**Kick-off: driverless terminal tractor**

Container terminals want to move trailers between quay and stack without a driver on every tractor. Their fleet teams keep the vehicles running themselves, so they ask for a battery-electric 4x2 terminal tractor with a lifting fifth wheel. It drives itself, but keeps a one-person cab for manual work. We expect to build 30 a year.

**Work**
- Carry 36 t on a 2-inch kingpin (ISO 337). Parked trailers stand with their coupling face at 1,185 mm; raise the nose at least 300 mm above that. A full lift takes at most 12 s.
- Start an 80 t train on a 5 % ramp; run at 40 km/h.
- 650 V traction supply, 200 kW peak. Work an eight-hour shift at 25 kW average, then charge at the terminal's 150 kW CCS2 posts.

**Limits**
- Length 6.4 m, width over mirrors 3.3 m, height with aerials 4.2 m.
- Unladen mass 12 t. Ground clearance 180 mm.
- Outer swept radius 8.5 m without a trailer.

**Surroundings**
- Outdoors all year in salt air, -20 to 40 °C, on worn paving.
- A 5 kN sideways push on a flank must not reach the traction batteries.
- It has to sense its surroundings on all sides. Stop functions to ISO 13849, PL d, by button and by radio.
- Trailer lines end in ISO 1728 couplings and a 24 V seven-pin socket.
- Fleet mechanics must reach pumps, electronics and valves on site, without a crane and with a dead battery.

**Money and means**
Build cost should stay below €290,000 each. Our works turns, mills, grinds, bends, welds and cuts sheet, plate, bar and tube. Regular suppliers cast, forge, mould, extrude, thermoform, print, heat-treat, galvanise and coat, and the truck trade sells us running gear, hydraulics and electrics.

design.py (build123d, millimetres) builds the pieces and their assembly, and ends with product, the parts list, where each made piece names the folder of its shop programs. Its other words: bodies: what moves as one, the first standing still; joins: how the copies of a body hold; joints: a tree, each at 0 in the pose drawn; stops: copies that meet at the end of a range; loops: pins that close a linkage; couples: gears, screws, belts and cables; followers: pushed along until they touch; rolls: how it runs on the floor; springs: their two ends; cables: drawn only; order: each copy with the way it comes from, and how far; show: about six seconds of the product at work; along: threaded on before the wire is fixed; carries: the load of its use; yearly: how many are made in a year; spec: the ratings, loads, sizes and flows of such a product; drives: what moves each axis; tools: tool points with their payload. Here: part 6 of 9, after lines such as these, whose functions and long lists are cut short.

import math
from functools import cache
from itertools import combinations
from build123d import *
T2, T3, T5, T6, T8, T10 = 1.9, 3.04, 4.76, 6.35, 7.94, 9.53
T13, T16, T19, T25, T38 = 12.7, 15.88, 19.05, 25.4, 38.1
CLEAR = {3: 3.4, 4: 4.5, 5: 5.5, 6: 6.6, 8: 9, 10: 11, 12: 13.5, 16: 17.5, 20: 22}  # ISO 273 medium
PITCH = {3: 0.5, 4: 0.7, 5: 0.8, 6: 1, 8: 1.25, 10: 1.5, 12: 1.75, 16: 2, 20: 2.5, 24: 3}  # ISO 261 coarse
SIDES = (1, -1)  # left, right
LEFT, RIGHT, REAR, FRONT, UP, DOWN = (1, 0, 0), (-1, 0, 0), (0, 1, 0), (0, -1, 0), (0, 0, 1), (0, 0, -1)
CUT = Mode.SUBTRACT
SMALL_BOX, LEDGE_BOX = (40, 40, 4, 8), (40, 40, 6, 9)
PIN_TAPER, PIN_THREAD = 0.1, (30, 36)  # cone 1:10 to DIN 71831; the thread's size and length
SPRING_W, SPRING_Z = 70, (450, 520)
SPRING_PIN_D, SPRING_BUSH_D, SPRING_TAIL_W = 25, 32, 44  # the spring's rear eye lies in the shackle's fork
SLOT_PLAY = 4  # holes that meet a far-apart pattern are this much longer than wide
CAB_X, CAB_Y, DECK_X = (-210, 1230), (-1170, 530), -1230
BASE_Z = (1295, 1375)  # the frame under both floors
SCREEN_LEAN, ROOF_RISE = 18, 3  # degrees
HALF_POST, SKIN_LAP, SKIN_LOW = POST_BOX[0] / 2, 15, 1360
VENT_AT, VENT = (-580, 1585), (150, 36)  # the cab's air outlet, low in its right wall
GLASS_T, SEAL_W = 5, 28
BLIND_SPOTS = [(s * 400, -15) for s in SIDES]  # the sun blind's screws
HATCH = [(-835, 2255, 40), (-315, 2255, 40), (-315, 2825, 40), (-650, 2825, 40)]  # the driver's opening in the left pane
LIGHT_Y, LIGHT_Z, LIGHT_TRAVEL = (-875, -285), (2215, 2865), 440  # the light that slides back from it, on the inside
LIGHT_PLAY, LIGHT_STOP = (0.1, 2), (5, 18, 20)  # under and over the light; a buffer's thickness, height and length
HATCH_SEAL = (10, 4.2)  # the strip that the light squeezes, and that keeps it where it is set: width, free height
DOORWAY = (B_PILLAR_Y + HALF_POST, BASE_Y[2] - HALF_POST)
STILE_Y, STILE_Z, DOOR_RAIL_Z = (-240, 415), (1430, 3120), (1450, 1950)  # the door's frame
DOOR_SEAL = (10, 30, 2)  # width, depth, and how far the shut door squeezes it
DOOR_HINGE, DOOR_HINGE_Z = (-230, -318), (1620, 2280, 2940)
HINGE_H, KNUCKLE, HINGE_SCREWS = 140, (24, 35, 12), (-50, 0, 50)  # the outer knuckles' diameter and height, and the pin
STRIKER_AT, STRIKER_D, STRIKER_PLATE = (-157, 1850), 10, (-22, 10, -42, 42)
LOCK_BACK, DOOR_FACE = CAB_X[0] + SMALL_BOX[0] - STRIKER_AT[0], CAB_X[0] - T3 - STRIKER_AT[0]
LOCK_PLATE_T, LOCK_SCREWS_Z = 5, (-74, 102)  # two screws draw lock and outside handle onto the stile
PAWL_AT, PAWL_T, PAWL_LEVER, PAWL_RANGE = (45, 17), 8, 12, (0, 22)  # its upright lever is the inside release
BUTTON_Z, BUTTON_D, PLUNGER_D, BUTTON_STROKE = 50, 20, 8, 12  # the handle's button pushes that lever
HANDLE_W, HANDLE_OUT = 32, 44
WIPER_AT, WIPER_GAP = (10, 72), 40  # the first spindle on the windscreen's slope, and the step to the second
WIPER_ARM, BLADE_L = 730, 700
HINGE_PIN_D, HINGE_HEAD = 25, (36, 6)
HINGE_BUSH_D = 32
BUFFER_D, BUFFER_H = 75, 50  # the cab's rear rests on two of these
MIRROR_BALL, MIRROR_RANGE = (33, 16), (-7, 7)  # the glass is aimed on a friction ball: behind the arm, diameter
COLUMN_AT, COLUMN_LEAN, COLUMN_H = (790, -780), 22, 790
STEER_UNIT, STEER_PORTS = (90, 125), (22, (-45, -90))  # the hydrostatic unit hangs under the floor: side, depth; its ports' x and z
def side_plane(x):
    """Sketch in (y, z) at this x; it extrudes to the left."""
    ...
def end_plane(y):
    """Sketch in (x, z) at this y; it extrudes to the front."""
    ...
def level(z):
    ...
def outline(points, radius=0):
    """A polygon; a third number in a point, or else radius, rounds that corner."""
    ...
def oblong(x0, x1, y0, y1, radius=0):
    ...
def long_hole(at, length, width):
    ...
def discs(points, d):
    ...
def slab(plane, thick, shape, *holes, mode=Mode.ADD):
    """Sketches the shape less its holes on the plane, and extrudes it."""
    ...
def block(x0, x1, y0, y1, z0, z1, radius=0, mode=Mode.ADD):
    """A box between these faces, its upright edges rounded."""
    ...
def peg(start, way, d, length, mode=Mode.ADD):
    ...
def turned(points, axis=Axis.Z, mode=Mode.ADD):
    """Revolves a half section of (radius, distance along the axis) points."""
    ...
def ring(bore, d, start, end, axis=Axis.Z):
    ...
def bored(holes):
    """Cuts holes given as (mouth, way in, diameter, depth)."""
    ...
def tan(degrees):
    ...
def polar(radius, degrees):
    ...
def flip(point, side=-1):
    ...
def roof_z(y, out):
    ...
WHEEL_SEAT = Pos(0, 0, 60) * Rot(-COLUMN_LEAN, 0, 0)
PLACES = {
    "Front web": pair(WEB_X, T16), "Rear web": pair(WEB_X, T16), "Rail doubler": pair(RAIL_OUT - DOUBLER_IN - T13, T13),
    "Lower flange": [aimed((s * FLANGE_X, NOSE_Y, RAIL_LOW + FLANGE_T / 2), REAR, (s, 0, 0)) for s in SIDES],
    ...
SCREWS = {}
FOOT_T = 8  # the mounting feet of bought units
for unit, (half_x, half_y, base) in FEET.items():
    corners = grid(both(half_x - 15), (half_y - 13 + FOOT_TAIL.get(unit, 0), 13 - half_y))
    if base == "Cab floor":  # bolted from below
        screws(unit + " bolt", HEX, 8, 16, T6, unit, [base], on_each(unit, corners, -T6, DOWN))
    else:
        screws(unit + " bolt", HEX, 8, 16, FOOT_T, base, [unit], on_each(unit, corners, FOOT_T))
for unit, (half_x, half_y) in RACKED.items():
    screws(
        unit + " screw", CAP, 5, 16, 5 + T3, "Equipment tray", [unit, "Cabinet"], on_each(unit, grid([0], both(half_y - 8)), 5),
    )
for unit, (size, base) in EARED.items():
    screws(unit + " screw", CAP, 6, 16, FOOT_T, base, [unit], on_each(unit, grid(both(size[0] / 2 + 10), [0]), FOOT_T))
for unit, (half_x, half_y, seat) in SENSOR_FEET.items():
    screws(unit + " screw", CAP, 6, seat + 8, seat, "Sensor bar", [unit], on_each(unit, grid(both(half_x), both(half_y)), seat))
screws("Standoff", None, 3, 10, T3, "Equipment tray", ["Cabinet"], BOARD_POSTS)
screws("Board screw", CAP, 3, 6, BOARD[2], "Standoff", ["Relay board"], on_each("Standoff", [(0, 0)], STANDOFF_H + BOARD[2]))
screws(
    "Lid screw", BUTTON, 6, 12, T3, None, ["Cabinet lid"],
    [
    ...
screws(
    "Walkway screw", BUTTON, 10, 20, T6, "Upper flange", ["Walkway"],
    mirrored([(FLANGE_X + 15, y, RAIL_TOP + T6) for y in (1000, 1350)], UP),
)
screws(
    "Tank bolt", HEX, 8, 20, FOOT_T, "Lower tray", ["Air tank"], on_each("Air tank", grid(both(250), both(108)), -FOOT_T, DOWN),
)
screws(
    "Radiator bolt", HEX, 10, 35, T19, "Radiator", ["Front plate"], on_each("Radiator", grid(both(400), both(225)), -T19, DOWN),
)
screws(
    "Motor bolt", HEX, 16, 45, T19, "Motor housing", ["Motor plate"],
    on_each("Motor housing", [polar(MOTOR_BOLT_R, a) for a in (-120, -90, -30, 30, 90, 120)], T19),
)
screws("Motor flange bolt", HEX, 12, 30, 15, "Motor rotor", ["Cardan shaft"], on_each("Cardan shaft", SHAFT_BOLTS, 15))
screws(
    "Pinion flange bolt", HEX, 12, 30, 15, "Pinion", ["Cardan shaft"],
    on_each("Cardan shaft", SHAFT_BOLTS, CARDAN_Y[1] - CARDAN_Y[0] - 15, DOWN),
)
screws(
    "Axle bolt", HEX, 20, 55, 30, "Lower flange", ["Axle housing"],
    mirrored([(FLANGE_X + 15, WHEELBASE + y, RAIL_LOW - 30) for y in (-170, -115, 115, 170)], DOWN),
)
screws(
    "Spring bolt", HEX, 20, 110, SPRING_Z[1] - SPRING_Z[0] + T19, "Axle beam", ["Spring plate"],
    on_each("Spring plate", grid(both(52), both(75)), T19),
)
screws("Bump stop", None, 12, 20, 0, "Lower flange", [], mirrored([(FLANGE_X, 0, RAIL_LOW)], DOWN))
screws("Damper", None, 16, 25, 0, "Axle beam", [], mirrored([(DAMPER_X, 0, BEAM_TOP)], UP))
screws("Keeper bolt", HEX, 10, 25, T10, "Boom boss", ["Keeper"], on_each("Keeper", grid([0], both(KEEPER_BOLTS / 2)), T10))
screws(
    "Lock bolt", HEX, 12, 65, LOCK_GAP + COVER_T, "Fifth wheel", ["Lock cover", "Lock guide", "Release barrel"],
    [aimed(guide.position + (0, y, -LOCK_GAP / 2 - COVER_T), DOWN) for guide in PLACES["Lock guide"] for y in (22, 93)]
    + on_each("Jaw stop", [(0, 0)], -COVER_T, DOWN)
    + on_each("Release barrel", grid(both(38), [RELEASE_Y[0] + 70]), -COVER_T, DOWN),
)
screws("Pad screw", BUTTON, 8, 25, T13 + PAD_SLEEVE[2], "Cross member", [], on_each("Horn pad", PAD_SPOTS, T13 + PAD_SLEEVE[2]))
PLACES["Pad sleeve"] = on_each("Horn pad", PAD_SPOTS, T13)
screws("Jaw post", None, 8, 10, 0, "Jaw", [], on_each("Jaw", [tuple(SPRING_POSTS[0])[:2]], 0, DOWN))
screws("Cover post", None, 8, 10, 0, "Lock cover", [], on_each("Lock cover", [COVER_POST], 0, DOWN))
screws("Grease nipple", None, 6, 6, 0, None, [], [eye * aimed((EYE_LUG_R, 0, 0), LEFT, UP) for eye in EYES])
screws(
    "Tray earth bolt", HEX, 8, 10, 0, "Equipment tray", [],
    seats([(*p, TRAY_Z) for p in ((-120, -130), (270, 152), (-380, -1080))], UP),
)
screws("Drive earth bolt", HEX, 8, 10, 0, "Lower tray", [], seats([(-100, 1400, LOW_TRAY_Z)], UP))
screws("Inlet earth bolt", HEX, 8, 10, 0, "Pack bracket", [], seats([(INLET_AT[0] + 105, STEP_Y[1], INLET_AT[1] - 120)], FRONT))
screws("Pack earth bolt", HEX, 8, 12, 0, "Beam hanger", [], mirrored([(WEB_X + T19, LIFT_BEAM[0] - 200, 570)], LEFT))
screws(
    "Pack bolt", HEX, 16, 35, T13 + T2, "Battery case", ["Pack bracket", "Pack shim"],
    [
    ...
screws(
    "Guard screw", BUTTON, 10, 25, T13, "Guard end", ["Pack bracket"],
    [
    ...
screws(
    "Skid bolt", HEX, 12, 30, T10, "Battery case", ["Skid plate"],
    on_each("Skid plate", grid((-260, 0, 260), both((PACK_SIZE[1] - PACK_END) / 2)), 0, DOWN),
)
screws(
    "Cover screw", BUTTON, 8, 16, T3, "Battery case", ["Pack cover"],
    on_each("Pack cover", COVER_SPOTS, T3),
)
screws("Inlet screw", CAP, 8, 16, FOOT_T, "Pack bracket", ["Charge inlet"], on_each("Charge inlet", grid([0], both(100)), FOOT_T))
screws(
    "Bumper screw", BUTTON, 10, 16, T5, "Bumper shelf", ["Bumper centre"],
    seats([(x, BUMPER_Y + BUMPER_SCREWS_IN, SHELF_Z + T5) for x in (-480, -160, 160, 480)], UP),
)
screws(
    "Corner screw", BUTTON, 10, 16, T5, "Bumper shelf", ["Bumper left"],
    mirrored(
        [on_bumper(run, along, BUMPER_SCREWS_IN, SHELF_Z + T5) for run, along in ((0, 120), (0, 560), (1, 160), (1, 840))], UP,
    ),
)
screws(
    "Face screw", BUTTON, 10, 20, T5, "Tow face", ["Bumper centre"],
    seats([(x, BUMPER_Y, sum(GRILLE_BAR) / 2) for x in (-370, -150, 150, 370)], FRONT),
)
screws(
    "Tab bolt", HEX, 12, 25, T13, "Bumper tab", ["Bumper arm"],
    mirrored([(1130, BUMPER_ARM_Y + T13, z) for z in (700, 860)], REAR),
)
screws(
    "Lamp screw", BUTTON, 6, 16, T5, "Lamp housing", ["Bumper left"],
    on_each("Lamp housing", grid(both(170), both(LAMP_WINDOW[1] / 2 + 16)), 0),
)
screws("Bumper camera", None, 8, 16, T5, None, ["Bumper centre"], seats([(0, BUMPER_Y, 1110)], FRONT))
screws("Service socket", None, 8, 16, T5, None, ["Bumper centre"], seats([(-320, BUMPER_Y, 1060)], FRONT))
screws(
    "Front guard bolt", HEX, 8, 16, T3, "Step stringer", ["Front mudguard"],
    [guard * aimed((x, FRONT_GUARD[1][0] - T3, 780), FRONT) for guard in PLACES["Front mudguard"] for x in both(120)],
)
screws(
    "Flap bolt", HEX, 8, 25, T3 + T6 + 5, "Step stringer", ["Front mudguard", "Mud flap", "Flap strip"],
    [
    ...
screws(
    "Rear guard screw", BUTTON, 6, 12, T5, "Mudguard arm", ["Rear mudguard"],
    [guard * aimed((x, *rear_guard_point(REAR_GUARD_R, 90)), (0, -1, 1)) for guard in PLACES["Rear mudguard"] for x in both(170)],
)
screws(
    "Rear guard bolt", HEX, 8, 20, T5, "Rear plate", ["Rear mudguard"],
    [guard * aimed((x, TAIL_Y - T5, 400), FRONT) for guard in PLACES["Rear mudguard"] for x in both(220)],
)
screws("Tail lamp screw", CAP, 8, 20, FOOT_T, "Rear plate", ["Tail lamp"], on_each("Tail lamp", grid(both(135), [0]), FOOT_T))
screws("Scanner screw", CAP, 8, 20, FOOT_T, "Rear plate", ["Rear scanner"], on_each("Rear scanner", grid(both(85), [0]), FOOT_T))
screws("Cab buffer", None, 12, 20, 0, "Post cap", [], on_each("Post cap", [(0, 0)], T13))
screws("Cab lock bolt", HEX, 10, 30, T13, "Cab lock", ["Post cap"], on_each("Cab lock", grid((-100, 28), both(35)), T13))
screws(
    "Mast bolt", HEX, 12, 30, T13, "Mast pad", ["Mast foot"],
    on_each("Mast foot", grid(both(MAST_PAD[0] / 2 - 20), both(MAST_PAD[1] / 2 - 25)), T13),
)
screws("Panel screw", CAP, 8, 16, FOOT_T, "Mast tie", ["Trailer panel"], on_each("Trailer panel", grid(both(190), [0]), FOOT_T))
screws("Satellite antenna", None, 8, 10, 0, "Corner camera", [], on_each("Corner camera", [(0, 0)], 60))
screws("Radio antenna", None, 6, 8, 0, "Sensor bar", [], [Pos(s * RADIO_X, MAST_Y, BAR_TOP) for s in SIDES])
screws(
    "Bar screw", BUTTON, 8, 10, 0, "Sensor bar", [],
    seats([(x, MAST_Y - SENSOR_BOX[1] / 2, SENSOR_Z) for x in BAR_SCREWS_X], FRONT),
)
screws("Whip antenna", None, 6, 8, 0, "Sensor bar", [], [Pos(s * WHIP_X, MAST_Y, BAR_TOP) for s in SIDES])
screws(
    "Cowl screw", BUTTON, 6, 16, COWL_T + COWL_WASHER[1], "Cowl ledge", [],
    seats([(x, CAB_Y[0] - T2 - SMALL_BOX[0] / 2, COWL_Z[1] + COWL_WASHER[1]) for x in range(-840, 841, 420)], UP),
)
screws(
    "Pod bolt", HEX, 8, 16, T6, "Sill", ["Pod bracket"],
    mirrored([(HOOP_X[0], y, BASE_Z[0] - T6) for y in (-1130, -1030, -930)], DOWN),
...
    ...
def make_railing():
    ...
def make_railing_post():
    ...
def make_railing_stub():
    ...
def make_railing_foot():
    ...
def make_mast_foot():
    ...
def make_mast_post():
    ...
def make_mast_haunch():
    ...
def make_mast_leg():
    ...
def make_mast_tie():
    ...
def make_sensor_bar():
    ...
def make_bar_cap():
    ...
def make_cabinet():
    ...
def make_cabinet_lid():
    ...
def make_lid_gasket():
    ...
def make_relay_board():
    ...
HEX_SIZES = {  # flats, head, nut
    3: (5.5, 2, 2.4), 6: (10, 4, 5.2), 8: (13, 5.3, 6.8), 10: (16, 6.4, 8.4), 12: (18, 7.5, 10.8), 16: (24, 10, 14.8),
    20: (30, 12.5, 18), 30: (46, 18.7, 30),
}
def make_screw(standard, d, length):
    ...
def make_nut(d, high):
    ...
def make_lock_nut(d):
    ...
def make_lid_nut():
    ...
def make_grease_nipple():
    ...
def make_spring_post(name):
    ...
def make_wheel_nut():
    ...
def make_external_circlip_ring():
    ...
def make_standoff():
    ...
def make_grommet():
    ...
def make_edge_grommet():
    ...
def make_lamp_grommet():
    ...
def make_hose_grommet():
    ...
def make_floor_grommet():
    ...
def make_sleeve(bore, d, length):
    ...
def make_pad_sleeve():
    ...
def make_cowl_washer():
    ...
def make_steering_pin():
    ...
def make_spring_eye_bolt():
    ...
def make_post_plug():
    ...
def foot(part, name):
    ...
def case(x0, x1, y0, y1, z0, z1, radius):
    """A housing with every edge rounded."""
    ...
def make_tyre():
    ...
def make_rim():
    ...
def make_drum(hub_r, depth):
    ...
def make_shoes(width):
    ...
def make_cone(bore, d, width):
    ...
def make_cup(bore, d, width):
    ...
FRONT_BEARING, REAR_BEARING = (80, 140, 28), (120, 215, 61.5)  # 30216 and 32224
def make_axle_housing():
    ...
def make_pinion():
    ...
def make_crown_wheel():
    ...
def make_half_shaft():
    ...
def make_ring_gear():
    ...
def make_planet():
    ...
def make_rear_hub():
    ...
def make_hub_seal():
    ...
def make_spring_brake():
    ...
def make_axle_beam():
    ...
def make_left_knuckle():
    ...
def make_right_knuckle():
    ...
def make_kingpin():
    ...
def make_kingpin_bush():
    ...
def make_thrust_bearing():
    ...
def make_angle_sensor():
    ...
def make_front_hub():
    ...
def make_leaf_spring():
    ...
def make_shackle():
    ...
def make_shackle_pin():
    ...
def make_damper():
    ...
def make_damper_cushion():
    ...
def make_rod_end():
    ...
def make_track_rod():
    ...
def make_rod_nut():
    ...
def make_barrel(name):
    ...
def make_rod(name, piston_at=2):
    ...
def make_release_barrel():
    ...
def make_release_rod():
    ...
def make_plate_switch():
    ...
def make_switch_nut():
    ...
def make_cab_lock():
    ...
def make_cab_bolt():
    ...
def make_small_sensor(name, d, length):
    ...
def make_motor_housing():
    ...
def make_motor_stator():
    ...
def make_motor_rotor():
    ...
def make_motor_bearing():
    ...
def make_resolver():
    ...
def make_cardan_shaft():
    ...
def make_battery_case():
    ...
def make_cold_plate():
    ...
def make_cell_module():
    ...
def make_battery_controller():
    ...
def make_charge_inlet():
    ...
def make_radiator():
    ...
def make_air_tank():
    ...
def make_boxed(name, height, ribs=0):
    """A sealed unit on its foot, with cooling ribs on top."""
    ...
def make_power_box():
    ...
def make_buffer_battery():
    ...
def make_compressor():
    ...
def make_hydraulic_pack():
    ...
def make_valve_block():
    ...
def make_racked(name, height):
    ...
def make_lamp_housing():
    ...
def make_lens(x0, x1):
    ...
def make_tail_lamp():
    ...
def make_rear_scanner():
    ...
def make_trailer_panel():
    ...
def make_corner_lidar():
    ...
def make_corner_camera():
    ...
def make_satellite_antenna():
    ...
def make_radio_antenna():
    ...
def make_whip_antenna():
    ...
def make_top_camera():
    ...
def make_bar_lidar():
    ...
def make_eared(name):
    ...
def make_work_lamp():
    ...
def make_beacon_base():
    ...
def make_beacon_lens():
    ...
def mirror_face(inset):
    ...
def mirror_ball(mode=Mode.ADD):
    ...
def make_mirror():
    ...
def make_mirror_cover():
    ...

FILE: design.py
def make_mirror_glass():
    y, d = MIRROR_BALL
    with BuildPart() as part:  # on its carrier, whose socket grips the ball
        slab(end_plane(y + d / 2 + 5), 4, mirror_face(10))
        peg((0, y - 3, 0), REAR, d + 8, d / 2 + 4)
        mirror_ball(CUT)
    return part.part


def make_pane(name, *openings):
    window, out = PANES[name]
    with BuildPart() as part:
        slab(level(T3 if out > 0 else -T3 - GLASS_T), GLASS_T, Face(opening(window, 6)), *map(outline, openings))
    return part.part


def make_sliding_light():
    (y0, y1), (z0, z1), toe = LIGHT_Y, LIGHT_Z, LIGHT_Z[0] + LIGHT_STOP[1]
    corners = [(y0, z0, 3), (y1, z0, 3), (y1, z1, 3), (y0 + (z1 - toe) * tan(SCREEN_LEAN), z1, 3), (y0, toe)]
    with BuildPart() as part:
        slab(side_plane(0), GLASS_T, outline(corners))
    return part.part

def make_hatch_seal():
    wide, high = HATCH_SEAL
    with BuildPart() as part:  # its hollow bulb is drawn solid
        slab(side_plane(0), high, Face(opening(HATCH, -wide)), [outline(HATCH)])
    return part.part


def make_door_seal():
    (wide, deep, _), (y0, y1), low = DOOR_SEAL, DOORWAY, BASE_Z[1] + SMALL_BOX[0]
    frame = lambda d: outline([(y0 + d, low + d), (y1 - d, low + d), *[(y, roof_z(y, -HALF_POST - d)) for y in (y1 - d, y0 + d)]])
    with BuildPart() as part:  # its hollow bulb is drawn solid
        slab(side_plane(0), deep, frame(0), [frame(wide)])
    return part.part


def make_door_hinge():
    (d, high, pin), half = KNUCKLE, HINGE_H / 2
    face, stop = CAB_X[0] - T2 - DOOR_HINGE[0], CAB_X[0] - T3 - 6 - DOOR_HINGE[0]
    knuckle = [outline([(face - 1, -17), (-30, -4), (-30, stop), (0, stop), (face - 1, -4)]), *discs([(0, 0)], d)]
    with BuildPart() as part:  # the detent inside its knuckle is left undrawn
        block(face - 6, face, -45, -11, -half, half)
        for z in (-half, half - high):  # the knuckles' tails stop the open door
            slab(level(z), high, knuckle)
        peg((0, 0, high - half), UP, pin, HINGE_H - 2 * high)
        screw_holes(part, "Door hinge")
    return part.part


def make_door_hinge_leaf():
    (d, high, pin), half, face = KNUCKLE, HINGE_H / 2, CAB_X[0] - T3 - DOOR_HINGE[0]
    knuckle = [outline([(0, 0), (face - 6, 24), (face, 24), (face, 14), (10, -4)]), *discs([(0, 0)], d)]
    with BuildPart() as part:
        block(face - 6, face, 14, 62, -half, half)
        slab(level(high + 0.2 - half), HINGE_H - 2 * high - 0.4, knuckle, discs([(0, 0)], pin + 0.1))
        screw_holes(part, "Door hinge leaf")
    return part.part


def make_door_lock():
    inner, mouth, room = LOCK_BACK + LOCK_PLATE_T, STRIKER_D / 2 + 2, PAWL_T + 0.4
    stops = [Vector(PAWL_AT) + Vector(s * (PAWL_LEVER / 2 + 3), 20).rotate(Axis.Z, -a) for s, a in zip((-1, 1), PAWL_RANGE)]
    way_in = [(-mouth, -mouth, 6), (50, -mouth), (70, -mouth - 5), (70, mouth + 3), (58, mouth), (-mouth, mouth, 6)]
    with BuildPart() as part:  # the pawl's spring inside it is left undrawn
        slab(side_plane(LOCK_BACK), LOCK_PLATE_T, oblong(-12, 12, LOCK_SCREWS_Z[0] - 12, LOCK_SCREWS_Z[1] + 12, 5))
        slab(end_plane(10), 20, outline([(inner, -30), (68, -30, 8), (68, 62, 8), (inner, 62)]), [outline(way_in)])
        slab(end_plane(room / 2), room, oblong(0, 70, 0, 70), discs([PAWL_AT], 8), discs(stops, 6), mode=CUT)
        bored([((LOCK_BACK, 0, BUTTON_Z), LEFT, PLUNGER_D + 3, 50)])
        screw_holes(part, "Door lock")
    return part.part


def make_door_pawl():
    reach, half = math.hypot(*PAWL_AT) - STRIKER_D / 2 - 0.2, PAWL_LEVER / 2
    toward = 180 + math.degrees(math.atan2(PAWL_AT[1], PAWL_AT[0]))
    nose = outline([(0, 8), *[polar(reach, toward + a) for a in (-12, -4, 4, 12)], (0, -8)])  # the striker lifts it by its slope
    plane = end_plane(PAWL_T / 2).shift_origin((PAWL_AT[0], PAWL_T / 2, PAWL_AT[1]))
    with BuildPart() as part:
        slab(plane, PAWL_T, [nose, oblong(-half, half, 0, 70), *discs([(0, 0)], 18)], discs([(0, 0)], 8.1))
        block(PAWL_AT[0] - half, PAWL_AT[0] + half, -70, 0, PAWL_AT[1] + 52, PAWL_AT[1] + 70, 3)  # the driver's grip
    return part.part


def make_door_striker():
    r, length = STRIKER_D / 2, DOORWAY[1] - STILE_Y[1] + 12
    with BuildPart() as part:
        block(*STRIKER_PLATE, 0, LOCK_PLATE_T, 6)
        turned([(0, 0), (r + 3, 0), (r + 3, LOCK_PLATE_T + 10), (r, LOCK_PLATE_T + 13), (r, length, 2), (0, length)])
        screw_holes(part, "Door striker")
    return part.part


BUTTON_AXIS = Axis((DOOR_FACE, 0, BUTTON_Z), RIGHT)
BUTTON_COLLAR = (24, 30, 36)  # diameter, and from and to above the door's face


def make_door_handle():
    (low, high), out, (d, start, end) = LOCK_SCREWS_Z, DOOR_FACE - HANDLE_OUT, BUTTON_COLLAR
    bow = outline([(DOOR_FACE, low - 12), (DOOR_FACE, high + 12), (DOOR_FACE - 20, high + 12, 8), (out, 75, 15), (out, low - 12, 20)])
    fingers = oblong(out + 14, DOOR_FACE + 20, low + 12, BUTTON_Z - 18, 10)
    with BuildPart() as part:
        slab(end_plane(HANDLE_W / 2), HANDLE_W, bow, [fingers])
        for bore, a, b in ((PLUNGER_D + 0.2, 0, start), (d + 0.4, start - BUTTON_STROKE, end), (BUTTON_D + 0.2, end, HANDLE_OUT)):
            peg((DOOR_FACE - a, 0, BUTTON_Z), RIGHT, bore, b - a, mode=CUT)
        screw_holes(part, "Door handle", spare=3)
    return part.part


def make_door_button():
    (d, start, end), r, top = BUTTON_COLLAR, PLUNGER_D / 2, HANDLE_OUT + BUTTON_STROKE + 1
    tip = DOOR_FACE - PAWL_AT[0] + PAWL_LEVER / 2
    head = [(d / 2, start), (d / 2, end), (BUTTON_D / 2, end), (BUTTON_D / 2, top, 2), (0, top)]
    with BuildPart() as part:
        turned([(0, tip), (r, tip, r - 0.5), (r, start), *head], BUTTON_AXIS)
    return part.part


def make_wiper_motor():
    with BuildPart() as part:
        block(-55, WIPER_GAP + 55, -20, 20, -T2 - 40, -T2, 8)
        peg((WIPER_GAP + 40, 0, -T2 - 65), LEFT, 60, 130)
        bored([((x, 0, 0), DOWN, 16.1, 30) for x in (0, WIPER_GAP)])
        screw_holes(part, "Wiper motor", spare=3)
    return part.part


def make_wiper_spindle():
    with BuildPart() as part:
        peg((0, 0, -30), UP, 16, 70)
    return part.part


def make_wiper_arm():
    with BuildPart() as part:
        slab(
            level(26), 14, [*discs([(0, 0), (WIPER_ARM, 0)], 26), oblong(0, WIPER_ARM, -7, 7)], discs([(0, 0)], 16),
            discs([(WIPER_ARM, 0)], 8.1),
        )
    return part.part


def make_wiper_blade():
    glass = T3 + GLASS_T
    with BuildPart() as part:
        block(-6, 6, -BLADE_L / 2, BLADE_L / 2, glass + 0.5, 20)
        block(-12, WIPER_GAP + 12, -14, 14, 20, 25.8)
        for x in (0, WIPER_GAP):
            turned([(0, 25), (4, 25), (4, 40.2), (7, 40.2), (7, 43), (0, 43)], Axis((x, 0, 0), UP))
    return part.part


def make_wall_vent():
    length, width = VENT
    with BuildPart() as part:  # its grille stands through the wall
        slab(level(-T2 - 18), 18, long_hole((0, 0), length + 54, width + 16))
        slab(level(-T2), T2 + 3, long_hole((0, 0), length - 1, width - 1))
        slab(level(-T2 - 18), T2 + 21, [long_hole((0, y), length - 30, 5) for y in (-9, 0, 9)], mode=CUT)
        screw_holes(part, "Wall vent", spare=4)
    return part.part


def make_sun_blind():
    slots = [long_hole(spot, CLEAR[6] + SLOT_PLAY, CLEAR[6]) for spot in BLIND_SPOTS]
    with BuildPart() as part:
        slab(level(-4), 4, oblong(-620, 620, -250, 3, 10), slots)
    return part.part


def cushion(rows):
    """Lofts rounded sections given as (height, width, front, back)."""
    sections = [level(z) * oblong(-w / 2, w / 2, y0, y1, min(w, y1 - y0) * 0.4) for z, w, y0, y1 in rows]
    loft(sections)


def make_seat():
    with BuildPart() as part:
        foot(part, "Seat")
        block(-150, 150, -190, 190, FOOT_T, 400, 40)  # air spring's bellows
        cushion([(390, 440, -260, 220), (450, 520, -300, 250), (520, 470, -280, 230)])
        cushion([
            (470, 440, 150, 290), (700, 520, 170, 340), (950, 480, 250, 380), (1090, 300, 290, 400), (1200, 280, 290, 410),
            (1300, 220, 320, 410),
        ])
    return part.part


def make_joystick_console():
    with BuildPart() as part:
        foot(part, "Joystick console")
        block(-60, 60, -120, 120, FOOT_T, 620, 15)
        case(-65, 65, -300, 130, 610, 690, 25)
        turned([(0, 680), (30, 680), (12, 740), (20, 760), (22, 850, 15), (0, 850)], Axis((0, -230, 0), UP))
    return part.part


def make_pedals():
    with BuildPart() as part:
        foot(part, "Pedals")
        for x in (-75, 15):
            slab(side_plane(x), 60, outline([(60, FOOT_T), (60, 25), (-100, 160), (-112, 146), (0, FOOT_T)]))
    return part.part


def make_steering_column():
    axis = Axis(WHEEL_SEAT.position, Plane(WHEEL_SEAT).z_dir)
    half, depth = STEER_UNIT[0] / 2, STEER_UNIT[1]
    with BuildPart() as part:  # with the hydrostatic unit under its foot, so that no oil comes into the cab
        foot(part, "Steering column")
        block(-half, half, -half, half, -depth, 0, 8)
        block(-60, 60, -75, 75, FOOT_T, 110, 15)
        turned([(0, 0), (42, 0), (42, 480), (65, 520), (60, COLUMN_H - 90), (15.1, COLUMN_H - 90), (15.1, 600), (0, 600)], axis)
    return part.part


def make_steering_wheel():
    with BuildPart() as part:
        turned([(157, COLUMN_H - 15, 11), (185, COLUMN_H - 15, 11), (185, COLUMN_H + 15, 11), (157, COLUMN_H + 15, 11)])
        turned([(0, 600), (15, 600), (15, COLUMN_H - 89), (45, COLUMN_H - 89), (55, COLUMN_H + 8, 10), (0, COLUMN_H + 12)])
        slab(level(COLUMN_H - 3.5), 7, [Rot(0, 0, a) * oblong(30, 165, -16, 16) for a in (90, 210, 330)])
    return part.part


def make_instrument_panel():
    with BuildPart() as part:
        block(-220, 220, -58, 58, 0, 45, 25)
        block(-90, 90, -42, 42, 42, 45, 6, mode=CUT)
        screw_holes(part, "Instrument panel", spare=3)
    return part.part


def mushroom():
    turned([(0, 0), (15, 0), (15, 16), (20, 18), (20, 30, 8), (0, 32)])


def make_dash_stop():
    with BuildPart() as part:
        mushroom()
        peg((0, 0, 0), DOWN, 22, 45)
    return part.part


def make_stop_nut():
    with BuildPart() as part:
        ring(22, 29, 0, 6)
    return part.part


def make_stop_box():
    with BuildPart() as part:
        block(-20, 100, -20, 20, 0, FOOT_T, 6)
        block(90, 180, -60, 160, 2.5, 80, 12)
        screw_holes(part, "Stop box")
    return part.part


def make_stop_button():
    with BuildPart() as part:
        mushroom()
    return part.part


# ================================================================ assembly
def placed(name, piece):
    return [place * piece for place in PLACES[name]]


def screwed(name):
    return placed(name, make_screw(*(SCREWS[name][key] for key in ("standard", "d", "length"))))


if __name__ == "__main__":
    assembly = Compound(children=[
        *placed("Front web", make_front_web()),  # Front web
        *placed("Rear web", make_rear_web()),  # Rear web
        *placed("Rail doubler", make_rail_doubler()),  # Rail doubler
        *placed("Lower flange", make_lower_flange()),  # Lower flange
        *placed("Upper flange", make_upper_flange()),  # Upper flange
        *placed("Ramp", make_ramp()),  # Ramp
        *placed("Cross member", make_cross_member()),  # Cross member
        *placed("Cross beam", make_cross_beam()),  # Cross beam
        *placed("Beam hanger", make_beam_hanger()),  # Beam hanger
        *placed("Motor plate", make_motor_plate()),  # Motor plate
        *placed("Front plate", make_front_plate()),  # Front plate
        *placed("Rear plate", make_rear_plate()),  # Rear plate
        *placed("Rear gusset", make_rear_gusset()),  # Rear gusset
        *placed("Drawbar plate", make_drawbar_plate()),  # Drawbar plate
        *placed("Pivot lug", make_pivot_lug()),  # Pivot lug
        *placed("Pivot eye", make_eye()),  # Pivot eye
        *placed("Cylinder lug", make_cylinder_lug()),  # Cylinder lug
        *placed("Frame boss", make_frame_boss()),  # Frame boss
        *placed("Spring hanger", make_spring_hanger()),  # Spring hanger
        *placed("Damper bracket", make_damper_bracket()),  # Damper bracket
        *placed("Tilt lug", make_tilt_lug()),  # Tilt lug
        *placed("Equipment tray", make_equipment_tray()),  # Equipment tray
        *placed("Lower tray", make_lower_tray()),  # Lower tray
        *placed("Walkway", make_walkway()),  # Walkway
        *placed("Pack bracket", make_pack_bracket()),  # Pack bracket
        *placed("Pack shim", make_pack_shim()),  # Pack shim
        *placed("Step stringer", make_step_stringer()),  # Step stringer
        *placed("Bumper arm", make_bumper_arm()),  # Bumper arm
        *placed("Skid plate", make_skid_plate()),  # Skid plate
        *placed("Stair", make_stair()),  # Stair
        *placed("Cable duct", make_cable_duct()),  # Cable duct
        *placed("Edge grommet", make_edge_grommet()),  # Edge grommet
        *placed("Floor grommet", make_floor_grommet()),  # Floor grommet
        *placed("Bumper shelf", make_bumper_shelf()),  # Bumper shelf
        *placed("Frame lug", make_lug()),  # Frame lug
        *placed("Hinge guard", make_hinge_guard()),  # Hinge guard
        *placed("Cab prop", make_cab_prop()),  # Cab prop
        *placed("Tow jaw", make_tow_jaw()),  # Tow jaw
        *placed("Tow face", make_tow_face()),  # Tow face
        *placed("Tow pin", make_tow_pin()),  # Tow pin
        *placed("Tow handle", make_tow_handle()),  # Tow handle
        *placed("Cab post", make_cab_post()),  # Cab post
        *placed("Post cap", make_post_cap()),  # Post cap
        *placed("Cab lock", make_cab_lock()),  # Cab lock
        *placed("Cab bolt", make_cab_bolt()),  # Cab bolt
        *screwed("Cab lock bolt"),  # Cab lock bolt
        *placed("Mast pad", make_mast_pad()),  # Mast pad
        *placed("Mudguard arm", make_mudguard_arm()),  # Mudguard arm
        *placed("Boom cheek", make_boom_cheek()),  # Boom cheek
        *placed("Boom deck", make_boom_deck()),  # Boom deck
        *placed("Boom belly", make_boom_belly()),  # Boom belly
        *placed("Boom tie", make_boom_tie()),  # Boom tie
        *placed("Boom boss", make_boom_boss()),  # Boom boss
        *placed("Bush", make_bush()),  # Bush
        *placed("Boom pin", make_boom_pin()),  # Boom pin
        *placed("Keeper", make_keeper()),  # Keeper
        *placed("Lift barrel", make_barrel("Lift")),  # Lift barrel
        *placed("Lift rod", make_rod("Lift", 0)),  # Lift rod
        *placed("Fifth wheel", make_fifth_wheel()),  # Fifth wheel
        *placed("Trunnion lug", make_trunnion_lug()),  # Trunnion lug
        *placed("Trunnion eye", make_eye()),  # Trunnion eye
        *placed("Horn pad", make_horn_pad()),  # Horn pad
        *placed("Jaw", make_jaw()),  # Jaw
        *placed("Jaw pin", make_jaw_pin()),  # Jaw pin
        *placed("Lock cover", make_lock_cover()),  # Lock cover
        *placed("Jaw spring", make_jaw_spring()),  # Jaw spring
        *placed("Lock bar", make_lock_bar()),  # Lock bar
        *placed("Lock guide", make_lock_guide()),  # Lock guide
        *placed("Jaw stop", make_jaw_stop()),  # Jaw stop
        *placed("Release barrel", make_release_barrel()),  # Release barrel
        *placed("Release rod", make_release_rod()),  # Release rod
        *placed("Motor housing", make_motor_housing()),  # Motor housing
        *placed("Motor stator", make_motor_stator()),  # Motor stator
        *placed("Motor rotor", make_motor_rotor()),  # Motor rotor
        *placed("Motor bearing", make_motor_bearing()),  # Motor bearing
        *placed("Resolver", make_resolver()),  # Resolver
        *placed("Cardan shaft", make_cardan_shaft()),  # Cardan shaft
        *placed("Axle housing", make_axle_housing()),  # Axle housing
        *placed("Pinion", make_pinion()),  # Pinion
        *placed("Crown wheel", make_crown_wheel()),  # Crown wheel
        *placed("Half shaft", make_half_shaft()),  # Half shaft
        *placed("Ring gear", make_ring_gear()),  # Ring gear
        *placed("Rear hub", make_rear_hub()),  # Rear hub
        *placed("Hub seal", make_hub_seal()),  # Hub seal
        *placed("Planet", make_planet()),  # Planet
        *placed("Rear cone", make_cone(*REAR_BEARING)),  # Rear cone
        *placed("Rear cup", make_cup(*REAR_BEARING)),  # Rear cup
        *placed("Rear drum", make_drum(130, 200)),  # Rear drum
        *placed("Rear shoes", make_shoes(178)),  # Rear shoes
        *placed("Spring brake", make_spring_brake()),  # Spring brake
        *placed("Rear rim", make_rim()),  # Rear rim
        *placed("Rear tyre", make_tyre()),  # Rear tyre
        *placed("Front rim", make_rim()),  # Front rim
        *placed("Front tyre", make_tyre()),  # Front tyre
        *placed("Wheel nut", make_wheel_nut()),  # Wheel nut
        *placed("Axle beam", make_axle_beam()),  # Axle beam
        *placed("Left knuckle", make_left_knuckle()),  # Left knuckle
        *placed("Right knuckle", make_right_knuckle()),  # Right knuckle
        *placed("Kingpin", make_kingpin()),  # Kingpin
        *placed("Thrust bearing", make_thrust_bearing()),  # Thrust bearing
        *placed("Angle sensor", make_angle_sensor()),  # Angle sensor
        *placed("Kingpin bush", make_kingpin_bush()),  # Kingpin bush
        *placed("Front hub", make_front_hub()),  # Front hub
        *placed("Front cone", make_cone(*FRONT_BEARING)),  # Front cone
        *placed("Front cup", make_cup(*FRONT_BEARING)),  # Front cup
        *placed("Front drum", make_drum(100, 187)),  # Front drum
        *placed("Front shoes", make_shoes(165)),  # Front shoes
        *placed("Leaf spring", make_leaf_spring()),  # Leaf spring
        *placed("Shackle", make_shackle()),  # Shackle
        *placed("Spring bush", make_sleeve(SPRING_PIN_D, SPRING_BUSH_D, SPRING_W)),  # Spring bush
        *placed("Shackle bush", make_sleeve(SPRING_PIN_D, SPRING_BUSH_D, SPRING_TAIL_W)),  # Shackle bush
        *placed("Shackle pin", make_shackle_pin()),  # Shackle pin
        *placed("Bump stop", make_small_sensor("Bump stop", 70, 30)),  # Bump stop
        *placed("Spring plate", make_spring_plate()),  # Spring plate
        *placed("Spring nut", make_lock_nut(20)),  # Spring nut
        *placed("Damper nut", make_lock_nut(16)),  # Damper nut
        *placed("Track rod", make_track_rod()),  # Track rod
        *placed("Rod end", make_rod_end()),  # Rod end
        *placed("Rod nut", make_rod_nut()),  # Rod nut
        *placed("Steering barrel", make_barrel("Steering")),  # Steering barrel
        *placed("Steering rod", make_rod("Steering", 118)),  # Steering rod
        *placed("Steering pin", make_steering_pin()),  # Steering pin
        *placed("Steering nut", make_nut(PIN_THREAD[0], HEX_SIZES[PIN_THREAD[0]][2])),  # Steering nut
        *placed("Battery case", make_battery_case()),  # Battery case
        *placed("Battery controller", make_battery_controller()),  # Battery controller
        *placed("Pack guard", make_pack_guard()),  # Pack guard
        *placed("Guard end", make_guard_end()),  # Guard end
        *placed("Guard rail", make_guard_rail()),  # Guard rail
        *placed("Pack cover", make_pack_cover()),  # Pack cover
        *placed("Cold plate", make_cold_plate()),  # Cold plate
        *placed("Cell module", make_cell_module()),  # Cell module
        *placed("Charge inlet", make_charge_inlet()),  # Charge inlet
        *placed("Radiator", make_radiator()),  # Radiator
        *placed("Air tank", make_air_tank()),  # Air tank
        *placed("Inverter", make_boxed("Inverter", 150, 12)),  # Inverter
        *placed("Brake modulator", make_boxed("Brake modulator", 120)),  # Brake modulator
        *placed("Buffer battery", make_buffer_battery()),  # Buffer battery
        *placed("Compressor", make_compressor()),  # Compressor
        *placed("Power box", make_power_box()),  # Power box
        *placed("Hydraulic pack", make_hydraulic_pack()),  # Hydraulic pack
        *placed("Valve block", make_valve_block()),  # Valve block
        *placed("Converter", make_boxed("Converter", 200, 6)),  # Converter
        *placed("Cabinet", make_cabinet()),  # Cabinet
        *placed("Cabinet lid", make_cabinet_lid()),  # Cabinet lid
        *placed("Lid gasket", make_lid_gasket()),  # Lid gasket
        *placed("Driving computer", make_racked("Driving computer", 80)),  # Driving computer
        *placed("Network switch", make_racked("Network switch", 110)),  # Network switch
        *placed("Safety controller", make_racked("Safety controller", 110)),  # Safety controller
        *placed("Stop receiver", make_racked("Stop receiver", 55)),  # Stop receiver
        *placed("Relay board", make_relay_board()),  # Relay board
        *placed("Grommet", make_grommet()),  # Grommet
        *placed("Bumper centre", make_bumper_centre()),  # Bumper centre
        *placed("Bumper left", make_bumper_left()),  # Bumper left
        *placed("Bumper right", make_bumper_right()),  # Bumper right
        *placed("Left pod", make_left_pod()),  # Left pod
        *placed("Right pod", make_right_pod()),  # Right pod
        *placed("Bumper tab", make_bumper_tab()),  # Bumper tab
        *placed("Lamp housing", make_lamp_housing()),  # Lamp housing
        *placed("Headlamp", make_lens(0, 135)),  # Headlamp
        *placed("Indicator", make_lens(160, 210)),  # Indicator
        *placed("Front mudguard", make_front_mudguard()),  # Front mudguard
        *placed("Front lip", make_front_lip()),  # Front lip
        *placed("Mud flap", make_mud_flap()),  # Mud flap
        *placed("Flap strip", make_flap_strip()),  # Flap strip
        *placed("Rear mudguard", make_rear_mudguard()),  # Rear mudguard
        *placed("Rear lip", make_rear_lip()),  # Rear lip
        *placed("Tail lamp", make_tail_lamp()),  # Tail lamp
        *placed("Rear scanner", make_rear_scanner()),  # Rear scanner
        *placed("Mast foot", make_mast_foot()),  # Mast foot
        *placed("Mast post", make_mast_post()),  # Mast post
        *placed("Mast leg", make_mast_leg()),  # Mast leg
        *placed("Mast haunch", make_mast_haunch()),  # Mast haunch
        *placed("Mast tie", make_mast_tie()),  # Mast tie
        *placed("Sensor bar", make_sensor_bar()),  # Sensor bar
        *placed("Bar cap", make_bar_cap()),  # Bar cap
        *placed("Trailer panel", make_trailer_panel()),  # Trailer panel
        *placed("Sill", make_sill()),  # Sill

        *placed("Cab bearer", make_cab_bearer()),  # Cab bearer
        *placed("Deck bearer", make_deck_bearer()),  # Deck bearer
        *placed("Hoop", make_hoop()),  # Hoop
        *placed("Rear pillar", make_rear_pillar()),  # Rear pillar
        *placed("Door pillar", make_door_pillar()),  # Door pillar
        *placed("Header", make_header()),  # Header
        *placed("Cab floor", make_cab_floor()),  # Cab floor
        *placed("Deck floor", make_deck_floor()),  # Deck floor
        *placed("Cab front", make_cab_front()),  # Cab front
        *placed("Cab roof", make_cab_roof()),  # Cab roof
        *placed("Left wall", make_left_wall()),  # Left wall
        *placed("Right wall", make_right_wall()),  # Right wall
        *placed("Rear wall", make_rear_wall()),  # Rear wall
        *placed("Skirt", make_skirt()),  # Skirt
        *placed("Skirt rail", make_skirt_rail()),  # Skirt rail
        *placed("Deck front", make_deck_front()),  # Deck front
        *placed("Apron", make_apron()),  # Apron
        *placed("Cowl ledge", make_cowl_ledge()),  # Cowl ledge
        *placed("Cowl", make_cowl()),  # Cowl
        *placed("Hinge arm", make_hinge_arm()),  # Hinge arm
        *placed("Hinge bush", make_sleeve(HINGE_PIN_D, HINGE_BUSH_D, T25)),  # Hinge bush
        *placed("Cab striker", make_cab_striker()),  # Cab striker
        *placed("Cab lug", make_lug()),  # Cab lug
        *placed("Prop bar", make_prop_bar()),  # Prop bar
        *placed("Hinge pin", make_hinge_pin()),  # Hinge pin
        *placed("Circlip", make_external_circlip_ring()),  # Circlip
        *placed("Tilt barrel", make_barrel("Tilt")),  # Tilt barrel
        *placed("Tilt rod", make_rod("Tilt")),  # Tilt rod
        *placed("Roof cap", make_roof_cap()),  # Roof cap
        *placed("Roof bead", make_roof_bead()),  # Roof bead
        *placed("Windscreen", make_pane("Windscreen")),  # Windscreen
        *placed("Windscreen seal", make_seal("Windscreen")),  # Windscreen seal
        *placed("Left pane", make_pane("Left pane", HATCH)),  # Left pane
        *placed("Left pane seal", make_seal("Left pane")),  # Left pane seal
        *placed("Quarter pane", make_pane("Quarter pane")),  # Quarter pane
        *placed("Quarter pane seal", make_seal("Quarter pane")),  # Quarter pane seal
        *placed("Door pane", make_pane("Door pane")),  # Door pane
        *placed("Door pane seal", make_seal("Door pane")),  # Door pane seal
        *placed("Rear pane", make_pane("Rear pane")),  # Rear pane
        *placed("Rear pane seal", make_seal("Rear pane")),  # Rear pane seal
        *placed("Sliding light", make_sliding_light()),  # Sliding light
        *placed("Hatch seal", make_hatch_seal()),  # Hatch seal
        *placed("Window rail", make_window_rail()),  # Window rail
        *placed("Window buffer", make_window_buffer()),  # Window buffer
        *placed("Window pull", make_window_pull()),  # Window pull
        *placed("Door", make_door()),  # Door
        *placed("Lock stile", make_lock_stile()),  # Lock stile
        *placed("Door stile", make_door_stile()),  # Door stile
        *placed("Door rail", make_door_rail()),  # Door rail
        *placed("Threshold", make_threshold()),  # Threshold
        *placed("Door seal", make_door_seal()),  # Door seal
        *placed("Door hinge", make_door_hinge()),  # Door hinge
        *placed("Door hinge leaf", make_door_hinge_leaf()),  # Door hinge leaf
        *placed("Door lock", make_door_lock()),  # Door lock
        *placed("Door pawl", make_door_pawl()),  # Door pawl
        *placed("Door handle", make_door_handle()),  # Door handle
        *placed("Door button", make_door_button()),  # Door button
        *placed("Door striker", make_door_striker()),  # Door striker
        *placed("Pod bracket", make_pod_bracket()),  # Pod bracket
        *placed("Corner lidar", make_corner_lidar()),  # Corner lidar
        *placed("Roof bracket", make_roof_bracket()),  # Roof bracket
        *placed("Bracket pad", make_bracket_pad()),  # Bracket pad
        *placed("Left mirror arm", make_left_mirror_arm()),  # Left mirror arm
        *placed("Right mirror arm", make_right_mirror_arm()),  # Right mirror arm
        *placed("Beacon stalk", make_beacon_stalk()),  # Beacon stalk
        *placed("Railing", make_railing()),  # Railing
        *placed("Arm foot", make_arm_foot()),  # Arm foot
        *placed("Mirror", make_mirror()),  # Mirror
        *placed("Mirror cover", make_mirror_cover()),  # Mirror cover
        *placed("Mirror glass", make_mirror_glass()),  # Mirror glass
        *placed("Beacon base", make_beacon_base()),  # Beacon base
        *placed("Beacon lens", make_beacon_lens()),  # Beacon lens
        *placed("Mirror post", make_mirror_post()),  # Mirror post
        *placed("Post foot", make_post_foot()),  # Post foot
        *placed("Post gusset", make_post_gusset()),  # Post gusset
        *placed("Arm gusset", make_arm_gusset()),  # Arm gusset
        *placed("Post plug", make_post_plug()),  # Post plug
        *placed("Railing post", make_railing_post()),  # Railing post
        *placed("Railing stub", make_railing_stub()),  # Railing stub
        *placed("Railing foot", make_railing_foot()),  # Railing foot
        *placed("Wiper motor", make_wiper_motor()),  # Wiper motor
        *placed("Wiper spindle", make_wiper_spindle()),  # Wiper spindle
        *placed("Wiper arm", make_wiper_arm()),  # Wiper arm
        *placed("Wiper blade", make_wiper_blade()),  # Wiper blade
        *placed("Sun blind", make_sun_blind()),  # Sun blind
        *placed("Seat", make_seat()),  # Seat
        *placed("Joystick console", make_joystick_console()),  # Joystick console
        *placed("Pedals", make_pedals()),  # Pedals
        *placed("Cab heater", make_boxed("Cab heater", 380, 8)),  # Cab heater
        *placed("Steering column", make_steering_column()),  # Steering column
        *placed("Steering wheel", make_steering_wheel()),  # Steering wheel
        *placed("Dashboard", make_dashboard()),  # Dashboard
        *placed("Instrument panel", make_instrument_panel()),  # Instrument panel
        *placed("Stop box", make_stop_box()),  # Stop box
        *placed("Stop button", make_stop_button()),  # Stop button
        *placed("Dash stop", make_dash_stop()),  # Dash stop
        *placed("Stop nut", make_stop_nut()),  # Stop nut
        *placed("Chassis node", make_eared("Chassis node")),  # Chassis node
        *placed("Cab node", make_eared("Cab node")),  # Cab node
        *placed("Sensor hub", make_eared("Sensor hub")),  # Sensor hub
        *placed("Height sensor", make_eared("Height sensor")),  # Height sensor
        *placed("Protection valve", make_eared("Protection valve")),  # Protection valve
        *placed("Washer bottle", make_eared("Washer bottle")),  # Washer bottle
        *placed("Wall vent", make_wall_vent()),  # Wall vent
        *placed("Lamp grommet", make_lamp_grommet()),  # Lamp grommet
        *placed("Hose grommet", make_hose_grommet()),  # Hose grommet
        *screwed("Buffer battery bolt"),  # Buffer battery bolt
        *screwed("Compressor bolt"),  # Compressor bolt
        *screwed("Power box bolt"),  # Power box bolt
        *screwed("Hydraulic pack bolt"),  # Hydraulic pack bolt
        *screwed("Valve block bolt"),  # Valve block bolt
        *screwed("Converter bolt"),  # Converter bolt
        *screwed("Inverter bolt"),  # Inverter bolt
        *screwed("Brake modulator bolt"),  # Brake modulator bolt
        *screwed("Seat bolt"),  # Seat bolt
        *screwed("Joystick console bolt"),  # Joystick console bolt
        *screwed("Pedals bolt"),  # Pedals bolt
        *screwed("Cab heater bolt"),  # Cab heater bolt
        *screwed("Steering column bolt"),  # Steering column bolt
        *screwed("Driving computer screw"),  # Driving computer screw
        *screwed("Network switch screw"),  # Network switch screw
        *screwed("Safety controller screw"),  # Safety controller screw
        *screwed("Stop receiver screw"),  # Stop receiver screw
        *screwed("Chassis node screw"),  # Chassis node screw
        *screwed("Cab node screw"),  # Cab node screw
        *screwed("Sensor hub screw"),  # Sensor hub screw
        *screwed("Height sensor screw"),  # Height sensor screw
        *screwed("Protection valve screw"),  # Protection valve screw
        *screwed("Washer bottle screw"),  # Washer bottle screw
        *screwed("Corner camera screw"),  # Corner camera screw
        *screwed("Top camera screw"),  # Top camera screw
        *screwed("Bar lidar screw"),  # Bar lidar screw
        *placed("Standoff", make_standoff()),  # Standoff
        *screwed("Board screw"),  # Board screw
        *screwed("Lid screw"),  # Lid screw
        *screwed("Walkway screw"),  # Walkway screw
        *screwed("Tank bolt"),  # Tank bolt
        *screwed("Radiator bolt"),  # Radiator bolt
        *screwed("Motor bolt"),  # Motor bolt
        *screwed("Motor flange bolt"),  # Motor flange bolt
        *screwed("Pinion flange bolt"),  # Pinion flange bolt
        *screwed("Axle bolt"),  # Axle bolt
        *screwed("Spring bolt"),  # Spring bolt
        *placed("Spring eye bolt", make_spring_eye_bolt()),  # Spring eye bolt
        *placed("Damper", make_damper()),  # Damper
        *placed("Damper cushion", make_damper_cushion()),  # Damper cushion
        *screwed("Keeper bolt"),  # Keeper bolt
        *screwed("Lock bolt"),  # Lock bolt
        *screwed("Pad screw"),  # Pad screw
        *placed("Pad sleeve", make_pad_sleeve()),  # Pad sleeve
        *placed("Plate switch", make_plate_switch()),  # Plate switch
        *placed("Switch nut", make_switch_nut()),  # Switch nut
        *placed("Jaw post", make_spring_post("Jaw post")),  # Jaw post
        *placed("Cover post", make_spring_post("Cover post")),  # Cover post
        *placed("Grease nipple", make_grease_nipple()),  # Grease nipple
        *screwed("Tray earth bolt"),  # Tray earth bolt
        *screwed("Drive earth bolt"),  # Drive earth bolt
        *screwed("Pack earth bolt"),  # Pack earth bolt
        *screwed("Inlet earth bolt"),  # Inlet earth bolt
        *screwed("Pack bolt"),  # Pack bolt
        *screwed("Guard screw"),  # Guard screw
        *screwed("Skid bolt"),  # Skid bolt
        *screwed("Cover screw"),  # Cover screw
        *screwed("Inlet screw"),  # Inlet screw
        *screwed("Bumper screw"),  # Bumper screw
        *screwed("Corner screw"),  # Corner screw
        *screwed("Face screw"),  # Face screw
        *screwed("Tab bolt"),  # Tab bolt
        *screwed("Lamp screw"),  # Lamp screw
        *screwed("Bar screw"),  # Bar screw
        *screwed("Vent screw"),  # Vent screw
        *placed("Bumper camera", make_small_sensor("Bumper camera", 44, 25)),  # Bumper camera
        *placed("Service socket", make_small_sensor("Service socket", 62, 30)),  # Service socket
        *screwed("Front guard bolt"),  # Front guard bolt
        *screwed("Flap bolt"),  # Flap bolt
        *screwed("Rear guard screw"),  # Rear guard screw
        *screwed("Rear guard bolt"),  # Rear guard bolt
        *screwed("Tail lamp screw"),  # Tail lamp screw
        *screwed("Scanner screw"),  # Scanner screw
        *placed("Cab buffer", make_small_sensor("Cab buffer", BUFFER_D, BUFFER_H)),  # Cab buffer
        *screwed("Mast bolt"),  # Mast bolt
        *screwed("Panel screw"),  # Panel screw
        *placed("Corner camera", make_corner_camera()),  # Corner camera
        *placed("Satellite antenna", make_satellite_antenna()),  # Satellite antenna
        *placed("Radio antenna", make_radio_antenna()),  # Radio antenna
        *placed("Whip antenna", make_whip_antenna()),  # Whip antenna
        *placed("Top camera", make_top_camera()),  # Top camera
        *placed("Bar lidar", make_bar_lidar()),  # Bar lidar
        *screwed("Cowl screw"),  # Cowl screw
        *placed("Cowl washer", make_cowl_washer()),  # Cowl washer
        *screwed("Pod bolt"),  # Pod bolt
        *screwed("Lidar screw"),  # Lidar screw
        *screwed("Bracket screw"),  # Bracket screw
        *placed("Work lamp", make_work_lamp()),  # Work lamp
        *screwed("Arm screw"),  # Arm screw
        *screwed("Mirror screw"),  # Mirror screw
        *screwed("Post bolt"),  # Post bolt
        *screwed("Railing bolt"),  # Railing bolt
        *screwed("Hinge screw"),  # Hinge screw
        *screwed("Leaf screw"),  # Leaf screw
        *screwed("Latch screw"),  # Latch screw
        *screwed("Striker screw"),  # Striker screw
        *screwed("Wiper screw"),  # Wiper screw
        *screwed("Blind screw"),  # Blind screw
        *screwed("Dash bolt"),  # Dash bolt
        *screwed("Instrument screw"),  # Instrument screw
        *screwed("Stop box screw"),  # Stop box screw
        *screwed("Beacon screw"),  # Beacon screw
        *placed("Door nut", make_lock_nut(6)),  # Door nut
        *placed("Bumper nut", make_lock_nut(8)),  # Bumper nut
        *placed("Lid nut", make_lid_nut()),  # Lid nut
    ])


# ================================================================ the product
def copies(*pieces):
    return [f"{piece}-{k + 1}" for piece in pieces for k in range(len(PLACES[piece]))]


def some(piece, *numbers):
    return [f"{piece}-{k}" for k in numbers]


def side(k, *pieces):
    """The copies on the left (0) or on the right (1)."""
    return [name for piece in pieces for n in [len(PLACES[piece]) // 2] for name in copies(piece)[k * n:(k + 1) * n]]


def paired(kind, first, *others):
    """Joins the copies of one piece to those of others, shared out in their order."""
    a = copies(first) if isinstance(first, str) else first
    lists = [copies(other) if isinstance(other, str) else other for other in others]
    return [[a[k * len(a) // n], b[k * len(b) // n], kind] for b in lists for n in [max(len(a), len(b))] for k in range(n)]


def crossed(kind, first, *others):
    """Joins every copy of one piece to every copy of others."""
    names = lambda piece: copies(piece) if isinstance(piece, str) else piece
    return [[a, b, kind] for a in names(first) for other in others for b in names(other)]


def put(what, way, travel):
    return [{
        "put": copies(what) if isinstance(what, str) and what in PLACES else [what] if isinstance(what, str) else what,
        "from": list(way), "travel": travel,
    }]


def put_sides(pieces, way, travel):
    """The left copies from this way, the right ones from its mirror image."""
    return [
        step
        for k, s in enumerate(SIDES)
        for step in put(side(k, *([pieces] if isinstance(pieces, str) else pieces)), flip(way, s), travel)
    ]


def along(what, travel, way=1):
    """Each copy goes in along its own Z; those that come from one way share a step."""
    steps = {}
    for name in copies(what) if isinstance(what, str) else what:
        piece, _, k = name.rpartition("-")
        steps.setdefault(tuple(round(way * c, 6) + 0 for c in Plane(PLACES[piece][int(k) - 1]).z_dir), []).append(name)
    return [step for way, names in steps.items() for step in put(names, way, travel)]


def drive(*names):
    return [
        step
        for name in names
        for step in along(name, SCREWS[name if isinstance(name, str) else name[0].rpartition("-")[0]]["length"] + 2)
    ]


def bolted(*units):
    return [step for unit in units for step in put(unit, UP, 450) + drive(unit + " bolt")]


def group(name, *steps):
    return [{"group": name, "steps": [step for part in steps for step in part]}]


def thread(male, d, a, b, pitch=None):
    return {"male": male, "d": d, "pitch": pitch or PITCH[d], "from": list(a), "to": list(b)}


def threads_of(piece):
    """A bought unit's stud, and its tapped holes, from the list of screws."""
    found = [thread(True, s["d"], (0, 0, 0), (0, 0, -s["length"])) for name, s in SCREWS.items() if name == piece]
    for name, s in SCREWS.items():
        if s["into"] == piece:
            for seat in PLACES[name][:len(PLACES[name]) // len(PLACES[piece])]:
                axis = Plane(PLACES[piece][0].inverse() * seat)
                found.append(
                    thread(False, s["d"], axis.origin - axis.z_dir * s["grip"], axis.origin - axis.z_dir * (s["length"] + 2))
                )
    return found + OWN_THREADS.get(piece, [])


def made(material, finish, *names):
    return {name: {"folder": name.lower().replace(" ", "_"), "material": material, "finish": finish} for name in names}


def bought(unit, *parts):
    """The parts of one unit, each as (name, material, finish, kilograms)."""
    return {
        name: {
            "bought": unit, "material": material, "finish": finish, "grams": round(kg * 1000),
            **({"threads": threads_of(name)} if threads_of(name) else {}),
        }
        for name, material, finish, kg in parts
    }
